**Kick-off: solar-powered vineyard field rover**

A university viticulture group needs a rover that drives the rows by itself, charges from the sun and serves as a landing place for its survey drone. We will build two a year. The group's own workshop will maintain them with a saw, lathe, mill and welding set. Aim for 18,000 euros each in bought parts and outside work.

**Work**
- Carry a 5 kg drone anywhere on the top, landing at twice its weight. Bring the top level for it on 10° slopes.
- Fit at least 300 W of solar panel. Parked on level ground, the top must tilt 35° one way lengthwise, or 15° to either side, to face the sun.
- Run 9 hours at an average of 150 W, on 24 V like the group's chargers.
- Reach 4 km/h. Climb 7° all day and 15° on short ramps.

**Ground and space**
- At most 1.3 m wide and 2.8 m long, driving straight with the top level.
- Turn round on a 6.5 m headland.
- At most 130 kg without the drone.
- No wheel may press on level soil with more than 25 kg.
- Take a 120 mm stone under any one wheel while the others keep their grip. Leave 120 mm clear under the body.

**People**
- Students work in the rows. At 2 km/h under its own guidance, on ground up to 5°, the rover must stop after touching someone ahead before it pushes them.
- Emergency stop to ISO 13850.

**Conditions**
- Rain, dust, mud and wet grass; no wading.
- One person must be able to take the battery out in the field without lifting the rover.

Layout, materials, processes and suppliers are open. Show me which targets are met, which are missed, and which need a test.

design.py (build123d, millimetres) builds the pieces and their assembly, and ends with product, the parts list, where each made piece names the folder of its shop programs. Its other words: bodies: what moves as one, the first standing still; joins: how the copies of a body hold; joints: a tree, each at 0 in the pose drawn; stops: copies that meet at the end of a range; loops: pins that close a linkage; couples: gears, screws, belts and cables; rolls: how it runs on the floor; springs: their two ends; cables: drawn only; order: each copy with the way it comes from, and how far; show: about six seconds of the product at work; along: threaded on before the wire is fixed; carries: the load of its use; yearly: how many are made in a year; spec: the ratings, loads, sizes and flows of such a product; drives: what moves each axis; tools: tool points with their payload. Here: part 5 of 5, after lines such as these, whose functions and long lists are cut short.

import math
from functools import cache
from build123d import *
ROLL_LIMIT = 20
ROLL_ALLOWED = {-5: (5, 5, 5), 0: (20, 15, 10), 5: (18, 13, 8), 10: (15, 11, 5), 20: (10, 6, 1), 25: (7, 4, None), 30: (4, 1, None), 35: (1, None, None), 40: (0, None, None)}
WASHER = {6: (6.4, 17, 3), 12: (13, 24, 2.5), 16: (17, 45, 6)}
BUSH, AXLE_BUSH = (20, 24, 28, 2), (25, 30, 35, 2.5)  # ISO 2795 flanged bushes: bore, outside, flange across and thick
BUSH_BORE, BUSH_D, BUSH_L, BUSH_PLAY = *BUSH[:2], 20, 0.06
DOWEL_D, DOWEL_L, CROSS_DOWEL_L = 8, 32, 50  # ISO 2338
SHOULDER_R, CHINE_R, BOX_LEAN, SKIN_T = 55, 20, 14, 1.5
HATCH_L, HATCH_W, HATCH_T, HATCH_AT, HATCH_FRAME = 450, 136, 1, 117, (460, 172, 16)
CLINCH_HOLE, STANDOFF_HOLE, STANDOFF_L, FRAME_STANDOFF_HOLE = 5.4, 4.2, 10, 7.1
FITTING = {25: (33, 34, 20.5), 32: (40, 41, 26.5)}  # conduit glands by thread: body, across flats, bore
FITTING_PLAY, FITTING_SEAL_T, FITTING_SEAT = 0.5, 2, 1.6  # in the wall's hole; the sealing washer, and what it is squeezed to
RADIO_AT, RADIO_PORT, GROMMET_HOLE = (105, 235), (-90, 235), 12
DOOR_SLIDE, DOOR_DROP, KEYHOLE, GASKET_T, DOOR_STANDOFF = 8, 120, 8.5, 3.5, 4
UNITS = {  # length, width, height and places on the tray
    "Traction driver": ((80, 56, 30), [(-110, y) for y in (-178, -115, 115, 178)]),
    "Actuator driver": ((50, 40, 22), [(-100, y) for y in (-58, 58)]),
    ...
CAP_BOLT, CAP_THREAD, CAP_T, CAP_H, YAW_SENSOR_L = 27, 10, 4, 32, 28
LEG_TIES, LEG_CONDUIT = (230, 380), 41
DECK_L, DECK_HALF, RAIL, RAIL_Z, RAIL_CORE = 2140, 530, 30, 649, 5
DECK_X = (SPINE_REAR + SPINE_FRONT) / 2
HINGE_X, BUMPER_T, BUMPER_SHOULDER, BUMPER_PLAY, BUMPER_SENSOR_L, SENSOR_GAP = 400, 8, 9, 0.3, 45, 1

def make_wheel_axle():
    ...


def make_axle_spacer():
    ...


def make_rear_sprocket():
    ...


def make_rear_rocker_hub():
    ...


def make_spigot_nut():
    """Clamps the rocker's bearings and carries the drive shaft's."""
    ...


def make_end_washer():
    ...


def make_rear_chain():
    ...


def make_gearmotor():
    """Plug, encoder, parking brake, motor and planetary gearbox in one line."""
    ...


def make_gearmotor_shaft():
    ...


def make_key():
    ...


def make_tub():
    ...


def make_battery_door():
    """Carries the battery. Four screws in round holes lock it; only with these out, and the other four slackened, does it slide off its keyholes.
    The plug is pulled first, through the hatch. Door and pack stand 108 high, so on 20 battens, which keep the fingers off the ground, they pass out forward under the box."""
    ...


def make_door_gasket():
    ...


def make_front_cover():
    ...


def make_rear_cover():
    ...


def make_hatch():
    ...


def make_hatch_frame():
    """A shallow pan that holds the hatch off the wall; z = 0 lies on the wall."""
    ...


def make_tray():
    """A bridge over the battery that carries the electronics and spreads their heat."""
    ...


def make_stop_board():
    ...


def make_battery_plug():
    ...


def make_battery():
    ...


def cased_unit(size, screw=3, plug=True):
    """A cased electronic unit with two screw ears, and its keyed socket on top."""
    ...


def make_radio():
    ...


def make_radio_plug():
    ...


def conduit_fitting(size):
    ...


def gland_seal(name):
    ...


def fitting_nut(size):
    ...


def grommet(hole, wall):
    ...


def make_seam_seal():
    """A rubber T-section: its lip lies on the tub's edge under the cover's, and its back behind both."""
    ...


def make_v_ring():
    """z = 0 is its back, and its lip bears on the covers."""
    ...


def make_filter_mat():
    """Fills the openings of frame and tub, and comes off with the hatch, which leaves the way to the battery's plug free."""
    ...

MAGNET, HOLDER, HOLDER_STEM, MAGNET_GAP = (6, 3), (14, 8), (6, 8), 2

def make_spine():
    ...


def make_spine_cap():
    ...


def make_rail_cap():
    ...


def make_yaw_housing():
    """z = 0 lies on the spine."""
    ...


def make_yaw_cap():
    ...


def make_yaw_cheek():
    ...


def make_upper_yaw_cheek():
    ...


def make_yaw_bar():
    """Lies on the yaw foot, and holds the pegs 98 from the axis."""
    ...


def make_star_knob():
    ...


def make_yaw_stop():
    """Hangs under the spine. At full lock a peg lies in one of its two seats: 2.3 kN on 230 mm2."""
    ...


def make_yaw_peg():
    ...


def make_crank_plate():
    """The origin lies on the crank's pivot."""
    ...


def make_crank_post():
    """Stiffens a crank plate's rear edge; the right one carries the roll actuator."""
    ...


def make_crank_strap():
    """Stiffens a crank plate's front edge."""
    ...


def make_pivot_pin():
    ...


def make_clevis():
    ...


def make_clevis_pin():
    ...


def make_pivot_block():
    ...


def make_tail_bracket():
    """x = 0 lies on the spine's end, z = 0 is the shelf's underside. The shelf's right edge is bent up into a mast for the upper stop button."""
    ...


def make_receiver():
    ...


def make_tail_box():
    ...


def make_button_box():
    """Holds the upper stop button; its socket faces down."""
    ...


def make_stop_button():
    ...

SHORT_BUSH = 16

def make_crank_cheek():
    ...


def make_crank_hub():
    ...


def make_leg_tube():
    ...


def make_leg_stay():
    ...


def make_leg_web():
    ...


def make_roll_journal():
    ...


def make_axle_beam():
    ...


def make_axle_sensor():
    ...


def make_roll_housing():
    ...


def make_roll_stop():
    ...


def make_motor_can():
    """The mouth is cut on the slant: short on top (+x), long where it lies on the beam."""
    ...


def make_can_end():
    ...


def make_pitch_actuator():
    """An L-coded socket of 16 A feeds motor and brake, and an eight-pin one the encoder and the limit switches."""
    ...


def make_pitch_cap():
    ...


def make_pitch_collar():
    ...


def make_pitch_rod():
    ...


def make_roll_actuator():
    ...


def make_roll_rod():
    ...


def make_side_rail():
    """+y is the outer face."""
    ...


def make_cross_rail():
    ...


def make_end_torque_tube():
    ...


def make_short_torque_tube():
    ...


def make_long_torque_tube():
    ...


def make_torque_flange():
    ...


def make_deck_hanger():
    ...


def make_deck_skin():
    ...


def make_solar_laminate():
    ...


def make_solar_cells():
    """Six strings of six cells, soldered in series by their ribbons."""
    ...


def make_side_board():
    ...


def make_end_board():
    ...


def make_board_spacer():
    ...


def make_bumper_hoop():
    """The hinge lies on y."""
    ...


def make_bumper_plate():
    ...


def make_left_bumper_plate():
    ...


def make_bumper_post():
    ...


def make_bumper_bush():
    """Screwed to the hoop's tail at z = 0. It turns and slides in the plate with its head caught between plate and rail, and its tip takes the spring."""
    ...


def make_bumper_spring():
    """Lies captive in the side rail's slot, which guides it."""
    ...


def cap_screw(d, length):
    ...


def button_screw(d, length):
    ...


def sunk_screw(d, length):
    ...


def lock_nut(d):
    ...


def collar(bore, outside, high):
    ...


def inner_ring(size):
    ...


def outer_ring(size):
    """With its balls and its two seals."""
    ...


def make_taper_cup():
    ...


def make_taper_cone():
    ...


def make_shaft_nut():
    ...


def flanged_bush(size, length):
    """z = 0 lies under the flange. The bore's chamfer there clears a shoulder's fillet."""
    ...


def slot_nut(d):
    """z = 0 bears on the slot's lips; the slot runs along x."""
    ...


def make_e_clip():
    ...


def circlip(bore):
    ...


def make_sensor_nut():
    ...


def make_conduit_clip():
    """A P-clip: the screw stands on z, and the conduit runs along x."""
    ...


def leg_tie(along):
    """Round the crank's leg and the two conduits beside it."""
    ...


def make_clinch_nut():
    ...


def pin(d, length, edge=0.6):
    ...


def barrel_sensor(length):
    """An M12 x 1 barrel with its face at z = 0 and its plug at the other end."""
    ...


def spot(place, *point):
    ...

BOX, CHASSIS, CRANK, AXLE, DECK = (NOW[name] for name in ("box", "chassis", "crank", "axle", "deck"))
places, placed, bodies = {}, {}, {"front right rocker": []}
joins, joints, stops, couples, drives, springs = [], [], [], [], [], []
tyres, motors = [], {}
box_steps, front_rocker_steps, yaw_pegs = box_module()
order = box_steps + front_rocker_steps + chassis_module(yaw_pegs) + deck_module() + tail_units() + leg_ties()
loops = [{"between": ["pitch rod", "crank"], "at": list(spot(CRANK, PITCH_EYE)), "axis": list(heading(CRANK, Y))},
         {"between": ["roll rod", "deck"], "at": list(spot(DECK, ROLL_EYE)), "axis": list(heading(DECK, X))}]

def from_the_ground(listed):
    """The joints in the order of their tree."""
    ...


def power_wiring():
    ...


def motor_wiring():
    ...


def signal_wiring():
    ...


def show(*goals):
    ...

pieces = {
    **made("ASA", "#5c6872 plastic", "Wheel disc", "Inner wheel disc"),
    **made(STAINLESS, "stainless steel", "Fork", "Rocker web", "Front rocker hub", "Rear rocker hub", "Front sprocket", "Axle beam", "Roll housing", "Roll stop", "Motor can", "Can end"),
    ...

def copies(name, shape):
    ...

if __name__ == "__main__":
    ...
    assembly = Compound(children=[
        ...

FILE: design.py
        *copies("Axle spacer", make_axle_spacer()),  # Axle spacer
        *copies("Wheel axle", make_wheel_axle()),  # Wheel axle
        *copies("Spigot nut", make_spigot_nut()),  # Spigot nut
        *copies("Nut circlip", circlip(28)),  # Nut circlip
        *copies("Key", make_key()),  # Key
        *copies("End washer", make_end_washer()),  # End washer
        *copies("Tray", make_tray()),  # Tray
        *copies("Tub", make_tub()),  # Tub
        *copies("Stop board", make_stop_board()),  # Stop board
        *copies("Traction driver", cased_unit(UNITS["Traction driver"][0])),  # Traction driver
        *copies("Actuator driver", cased_unit(UNITS["Actuator driver"][0])),  # Actuator driver
        *copies("Power block", cased_unit(UNITS["Power block"][0])),  # Power block
        *copies("Computer", cased_unit(UNITS["Computer"][0])),  # Computer
        *copies("Solar regulator", cased_unit(UNITS["Solar regulator"][0])),  # Solar regulator
        *copies("Contactor", cased_unit(UNITS["Contactor"][0])),  # Contactor
        *copies("Fuse holder", cased_unit(UNITS["Fuse holder"][0])),  # Fuse holder
        *copies("Autopilot", cased_unit(UNITS["Autopilot"][0])),  # Autopilot
        *copies("Filter mat", make_filter_mat()),  # Filter mat
        *copies("Seam seal", make_seam_seal()),  # Seam seal
        *copies("Fitting seal", collar(25, FITTING[25][0], FITTING_SEAL_T)),  # Fitting seal
        *copies("Conduit fitting", conduit_fitting(25)),  # Conduit fitting
        *copies("Fitting nut", fitting_nut(25)),  # Fitting nut
        *copies("Tail fitting seal", collar(32, FITTING[32][0], FITTING_SEAL_T)),  # Tail fitting seal
        *copies("Tail fitting", conduit_fitting(32)),  # Tail fitting
        *copies("Tail fitting nut", fitting_nut(32)),  # Tail fitting nut
        *copies("Motor gland seal", gland_seal("Motor")),  # Motor gland seal
        *copies("Axle gland seal", gland_seal("Axle")),  # Axle gland seal
        *copies("Deck gland seal", gland_seal("Deck")),  # Deck gland seal
        *copies("Tail gland seal", gland_seal("Tail")),  # Tail gland seal
        *copies("Door standoff", collar(4, FRAME_STANDOFF_HOLE, DOOR_STANDOFF)),  # Door standoff
        *copies("Door gasket", make_door_gasket()),  # Door gasket
        *copies("Battery door", make_battery_door()),  # Battery door
        *copies("Battery", make_battery()),  # Battery
        *copies("Battery plug", make_battery_plug()),  # Battery plug
        *copies("Front cover", make_front_cover()),  # Front cover
        *copies("Radio", make_radio()),  # Radio
        *copies("Radio plug", make_radio_plug()),  # Radio plug
        *copies("Rear cover", make_rear_cover()),  # Rear cover
        *copies("Grommet", grommet(GROMMET_HOLE, SKIN_T)),  # Grommet
        *copies("Hatch", make_hatch()),  # Hatch
        *copies("Hatch frame", make_hatch_frame()),  # Hatch frame
        *copies("V-ring", make_v_ring()),  # V-ring
        *copies("Yaw peg", make_yaw_peg()),  # Yaw peg
        *copies("Yaw bar", make_yaw_bar()),  # Yaw bar
        *copies("Star knob", make_star_knob()),  # Star knob
        *copies("Washer M6", collar(*WASHER[6])),  # Washer M6
        *copies("Spine", make_spine()),  # Spine
        *copies("Yaw housing", make_yaw_housing()),  # Yaw housing
        *copies("Taper cup", make_taper_cup()),  # Taper cup
        *copies("Slot nut M8", slot_nut(8)),  # Slot nut M8
        *copies("Taper cone", make_taper_cone()),  # Taper cone
        *copies("Yaw cheek", make_yaw_cheek()),  # Yaw cheek
        *copies("Upper yaw cheek", make_upper_yaw_cheek()),  # Upper yaw cheek
        *copies("Yaw stop", make_yaw_stop()),  # Yaw stop
        *copies("Pivot block", make_pivot_block()),  # Pivot block
        *copies("Bush", flanged_bush(BUSH, BUSH_L)),  # Bush
        *copies("Clevis", make_clevis()),  # Clevis
        *copies("Pitch actuator", make_pitch_actuator()),  # Pitch actuator
        *copies("Pitch actuator cap", make_pitch_cap()),  # Pitch actuator cap
        *copies("Pitch actuator collar", make_pitch_collar()),  # Pitch actuator collar
        *copies("Pitch actuator rod", make_pitch_rod()),  # Pitch actuator rod
        *copies("Clevis pin", make_clevis_pin()),  # Clevis pin
        *copies("Crank hub", make_crank_hub()),  # Crank hub
        *copies("Leg web", make_leg_web()),  # Leg web
        *copies("Leg tube", make_leg_tube()),  # Leg tube
        *copies("Leg stay", make_leg_stay()),  # Leg stay
        *copies("Crank cheek", make_crank_cheek()),  # Crank cheek
        *copies("Roll journal", make_roll_journal()),  # Roll journal
        *copies("Short bush", flanged_bush(BUSH, SHORT_BUSH)),  # Short bush
        *copies("Crank plate", make_crank_plate()),  # Crank plate
        *copies("Crank strap", make_crank_strap()),  # Crank strap
        *copies("Crank post", make_crank_post()),  # Crank post
        *copies("Conduit clip", make_conduit_clip()),  # Conduit clip
        *copies("Slot nut M4", slot_nut(4)),  # Slot nut M4
        *copies("Pivot pin", make_pivot_pin()),  # Pivot pin
        *copies("Roll actuator", make_roll_actuator()),  # Roll actuator
        *copies("Roll actuator rod", make_roll_rod()),  # Roll actuator rod
        *copies("Spine cap", make_spine_cap()),  # Spine cap
        *copies("Tail bracket", make_tail_bracket()),  # Tail bracket
        *copies("Shaft nut", make_shaft_nut()),  # Shaft nut
        *copies("Yaw cap", make_yaw_cap()),  # Yaw cap
        *copies("Yaw sensor", barrel_sensor(YAW_SENSOR_L)),  # Yaw sensor
        *copies("Axle beam", make_axle_beam()),  # Axle beam
        *copies("Axle sensor", make_axle_sensor()),  # Axle sensor
        *copies("Roll housing", make_roll_housing()),  # Roll housing
        *copies("Axle bush", flanged_bush(AXLE_BUSH, BUSH_L)),  # Axle bush
        *copies("Roll stop", make_roll_stop()),  # Roll stop
        *copies("Motor can", make_motor_can()),  # Motor can
        *copies("Can end", make_can_end()),  # Can end
        *copies("Rear gearmotor", make_gearmotor()),  # Rear gearmotor
        *copies("Rear gearmotor shaft", make_gearmotor_shaft()),  # Rear gearmotor shaft
        *copies("Rear rocker hub", make_rear_rocker_hub()),  # Rear rocker hub
        *copies("Rear chain", make_rear_chain()),  # Rear chain
        *copies("Rear sprocket", make_rear_sprocket()),  # Rear sprocket
        *copies("Cross rail", make_cross_rail()),  # Cross rail
        *copies("Side rail", make_side_rail()),  # Side rail
        *copies("End torque tube", make_end_torque_tube()),  # End torque tube
        *copies("Short torque tube", make_short_torque_tube()),  # Short torque tube
        *copies("Long torque tube", make_long_torque_tube()),  # Long torque tube
        *copies("Torque flange", make_torque_flange()),  # Torque flange
        *copies("Deck hanger", make_deck_hanger()),  # Deck hanger
        *copies("Board spacer", make_board_spacer()),  # Board spacer
        *copies("End board", make_end_board()),  # End board
        *copies("Bumper hoop", make_bumper_hoop()),  # Bumper hoop
        *copies("Bumper plate", make_bumper_plate()),  # Bumper plate
        *copies("Left bumper plate", make_left_bumper_plate()),  # Left bumper plate
        *copies("Bumper post", make_bumper_post()),  # Bumper post
        *copies("Bumper sensor", barrel_sensor(BUMPER_SENSOR_L)),  # Bumper sensor
        *copies("Bumper bush", make_bumper_bush()),  # Bumper bush
        *copies("Bumper spring", make_bumper_spring()),  # Bumper spring
        *copies("Side board", make_side_board()),  # Side board
        *copies("Rail cap", make_rail_cap()),  # Rail cap
        *copies("Deck skin", make_deck_skin()),  # Deck skin
        *copies("Solar laminate", make_solar_laminate()),  # Solar laminate
        *copies("Solar cells", make_solar_cells()),  # Solar cells
        *copies("Pad", pin(22, 3)),  # Pad
        *copies("Receiver", make_receiver()),  # Receiver
        *copies("Tail box", make_tail_box()),  # Tail box
        *copies("Button box", make_button_box()),  # Button box
        *copies("Stop button", make_stop_button()),  # Stop button
        *copies("Front leg tie", leg_tie(LEG_TIES[0])),  # Front leg tie
        *copies("Rear leg tie", leg_tie(LEG_TIES[1])),  # Rear leg tie
        *copies("Button screw M4x10", button_screw(4, 10)),  # Button screw M4x10
        *copies("Button screw M4x12", button_screw(4, 12)),  # Button screw M4x12
        *copies("Button screw M4x8", button_screw(4, 8)),  # Button screw M4x8
        *copies("Button screw M5x12", button_screw(5, 12)),  # Button screw M5x12
        *copies("Button screw M6x16", button_screw(6, 16)),  # Button screw M6x16
        *copies("Button screw M8x12", button_screw(8, 12)),  # Button screw M8x12
        *copies("Button screw M8x16", button_screw(8, 16)),  # Button screw M8x16
        *copies("Button screw M8x35", button_screw(8, 35)),  # Button screw M8x35
        *copies("Cap screw M3x6", cap_screw(3, 6)),  # Cap screw M3x6
        *copies("Cap screw M4x10", cap_screw(4, 10)),  # Cap screw M4x10
        *copies("Cap screw M5x16", cap_screw(5, 16)),  # Cap screw M5x16
        *copies("Cap screw M5x25", cap_screw(5, 25)),  # Cap screw M5x25
        *copies("Cap screw M5x30", cap_screw(5, 30)),  # Cap screw M5x30
        *copies("Cap screw M6x12", cap_screw(6, 12)),  # Cap screw M6x12
        *copies("Cap screw M6x16", cap_screw(6, 16)),  # Cap screw M6x16
        *copies("Cap screw M6x35", cap_screw(6, 35)),  # Cap screw M6x35
        *copies("Cap screw M6x8", cap_screw(6, 8)),  # Cap screw M6x8
        *copies("Cap screw M8x16", cap_screw(8, 16)),  # Cap screw M8x16
        *copies("Cap screw M8x20", cap_screw(8, 20)),  # Cap screw M8x20
        *copies("Cap screw M8x25", cap_screw(8, 25)),  # Cap screw M8x25
        *copies("Cap screw M8x35", cap_screw(8, 35)),  # Cap screw M8x35
        *copies("Clinch nut", make_clinch_nut()),  # Clinch nut
        *copies("Cross dowel", pin(DOWEL_D, CROSS_DOWEL_L, 0.8)),  # Cross dowel
        *copies("Dowel", pin(DOWEL_D, DOWEL_L, 0.8)),  # Dowel
        *copies("E-clip", make_e_clip()),  # E-clip
        *copies("Frame standoff", collar(4, FRAME_STANDOFF_HOLE, HATCH_FRAME[2])),  # Frame standoff
        *copies("Inner ring 6001", inner_ring("6001")),  # Inner ring 6001
        *copies("Inner ring 6005", inner_ring("6005")),  # Inner ring 6005
        *copies("Lock nut M12", lock_nut(12)),  # Lock nut M12
        *copies("Lock nut M16", lock_nut(16)),  # Lock nut M16
        *copies("Lock nut M6", lock_nut(6)),  # Lock nut M6
        *copies("Magnet", pin(*MAGNET, 0.2)),  # Magnet
        *copies("Outer ring 6001", outer_ring("6001")),  # Outer ring 6001
        *copies("Outer ring 6005", outer_ring("6005")),  # Outer ring 6005
        *copies("Sensor nut", make_sensor_nut()),  # Sensor nut
        *copies("Standoff", collar(3, STANDOFF_HOLE, STANDOFF_L)),  # Standoff
        *copies("Sunk screw M4x40", sunk_screw(4, 40)),  # Sunk screw M4x40
        *copies("Sunk screw M8x16", sunk_screw(8, 16)),  # Sunk screw M8x16
        *copies("Sunk screw M8x20", sunk_screw(8, 20)),  # Sunk screw M8x20
        *copies("Sunk screw M8x25", sunk_screw(8, 25)),  # Sunk screw M8x25
        *copies("Washer M12", collar(*WASHER[12])),  # Washer M12
    ])

product = {
    "name": "Agri.Q solar vineyard rover",
    "yearly": 2,
    "pieces": pieces,
    "bodies": bodies,
    "joins": joins,
    # Each range is the joint's own. The controller keeps pitch, yaw, roll and the axle's twist together within ROLL_ALLOWED and TWIST_ALLOWED.
    "joints": from_the_ground(joints),
    "stops": stops,
    "loops": loops,
    "couples": couples,
    "springs": springs,
    "drives": drives,
    "rolls": {"along": [1, 0, 0], "wheels": tyres, "driven_by": tyres[0][0]},
    "tools": [{"on": "Deck skin-1", "at": list(spot(DECK, DECK_X, 0, RAIL_Z + RAIL / 2)), "payload_kg": 5}],  # a drone on the deck
    # Solar charging: two panels in series, 40 V 9 A, into the regulator, which reaches the battery through a 20 A fuse on 2.5 mm2. All returns meet at the power block.
    # Mains charging: the socket, 15 A, has its own 20 A fuse and 2.5 mm2 leads, behind the main switch.
    # Drive rail: 24 V, 93 A for seconds if all six drivers peak, through the contactor and the fused power block; a two-core 2.5 mm2 lead to each driver.
    # Control rail: 24 V 1 A from the main switch through the 5 A fuse and the toggle switch to the stop board, which feeds the computer. The computer gives 5 V 2 A.
    # Each traction motor (20 A peak), its brake and its encoder: one 9 mm hybrid lead from its own driver; the rear ones run in the two motor conduits.
    # Each driver feeds its own brake, and lifts it only while it holds the motor: a parked rover, a tripped driver or a blown fuse leaves the brake on.
    # Pitch actuator: a power lead (10 A peak, brake) and a signal lead (Hall encoder, limit switches). Roll actuator (3 A, potentiometer): one lead. All in the tail conduit.
    # A nine-core lead joins computer and stop board: CAN high and low, heartbeat, reset, back-off, ground, and the reports running, bumper free and bumper bridged.
    # A five-core bus lead takes CAN, RUN, FORWARD and ground on from driver to driver.
    # Autopilot, radio, yaw sensor, inertial unit, axle sensor and receiver: 5 V and data from the computer. The axle sensor's lead runs in the left motor conduit.
    # Stop circuit: a relay holds itself in through both contacts of each stop button, both bumper sensors and the computer's heartbeat, which also ends on the operator's stop or a lost radio link.
    # When it drops, RUN falls, and the drivers brake at peak current and close their brakes; 0.6 s later the contactor opens. Only the operator's reset starts it again.
    # FORWARD comes straight from the bumper's sensors to the traction drivers' forward-limit inputs, and nothing bridges it: back-off lets the rover reverse off a post, and no more.
    # The conduits are slit: they shed water at their low points, below the sealed glands, and leads branch off through the slit.
    "cables": power_wiring() + motor_wiring() + signal_wiring(),
    "order": order,
    "show": show((0, 0, 0, 0, 1),
                 (0, -25, 0, 600, 1.1),
                 (0, 0, 0, 1200, 1),
                 (0, 0, 1 - ROLL_LIMIT, 1200, 0.6),
                 (0, 0, ROLL_LIMIT - 1, 1200, 1),
                 (30, 0, ROLL_ALLOWED[30][0], 1200, 1.8)),
    "carries": [{"on": ["Solar cells-1", "Solar cells-2"], "newtons": 50}],
    "spec": {"grams": 100000, "volts": 24, "watts": 150, "run_hours": 9},
}
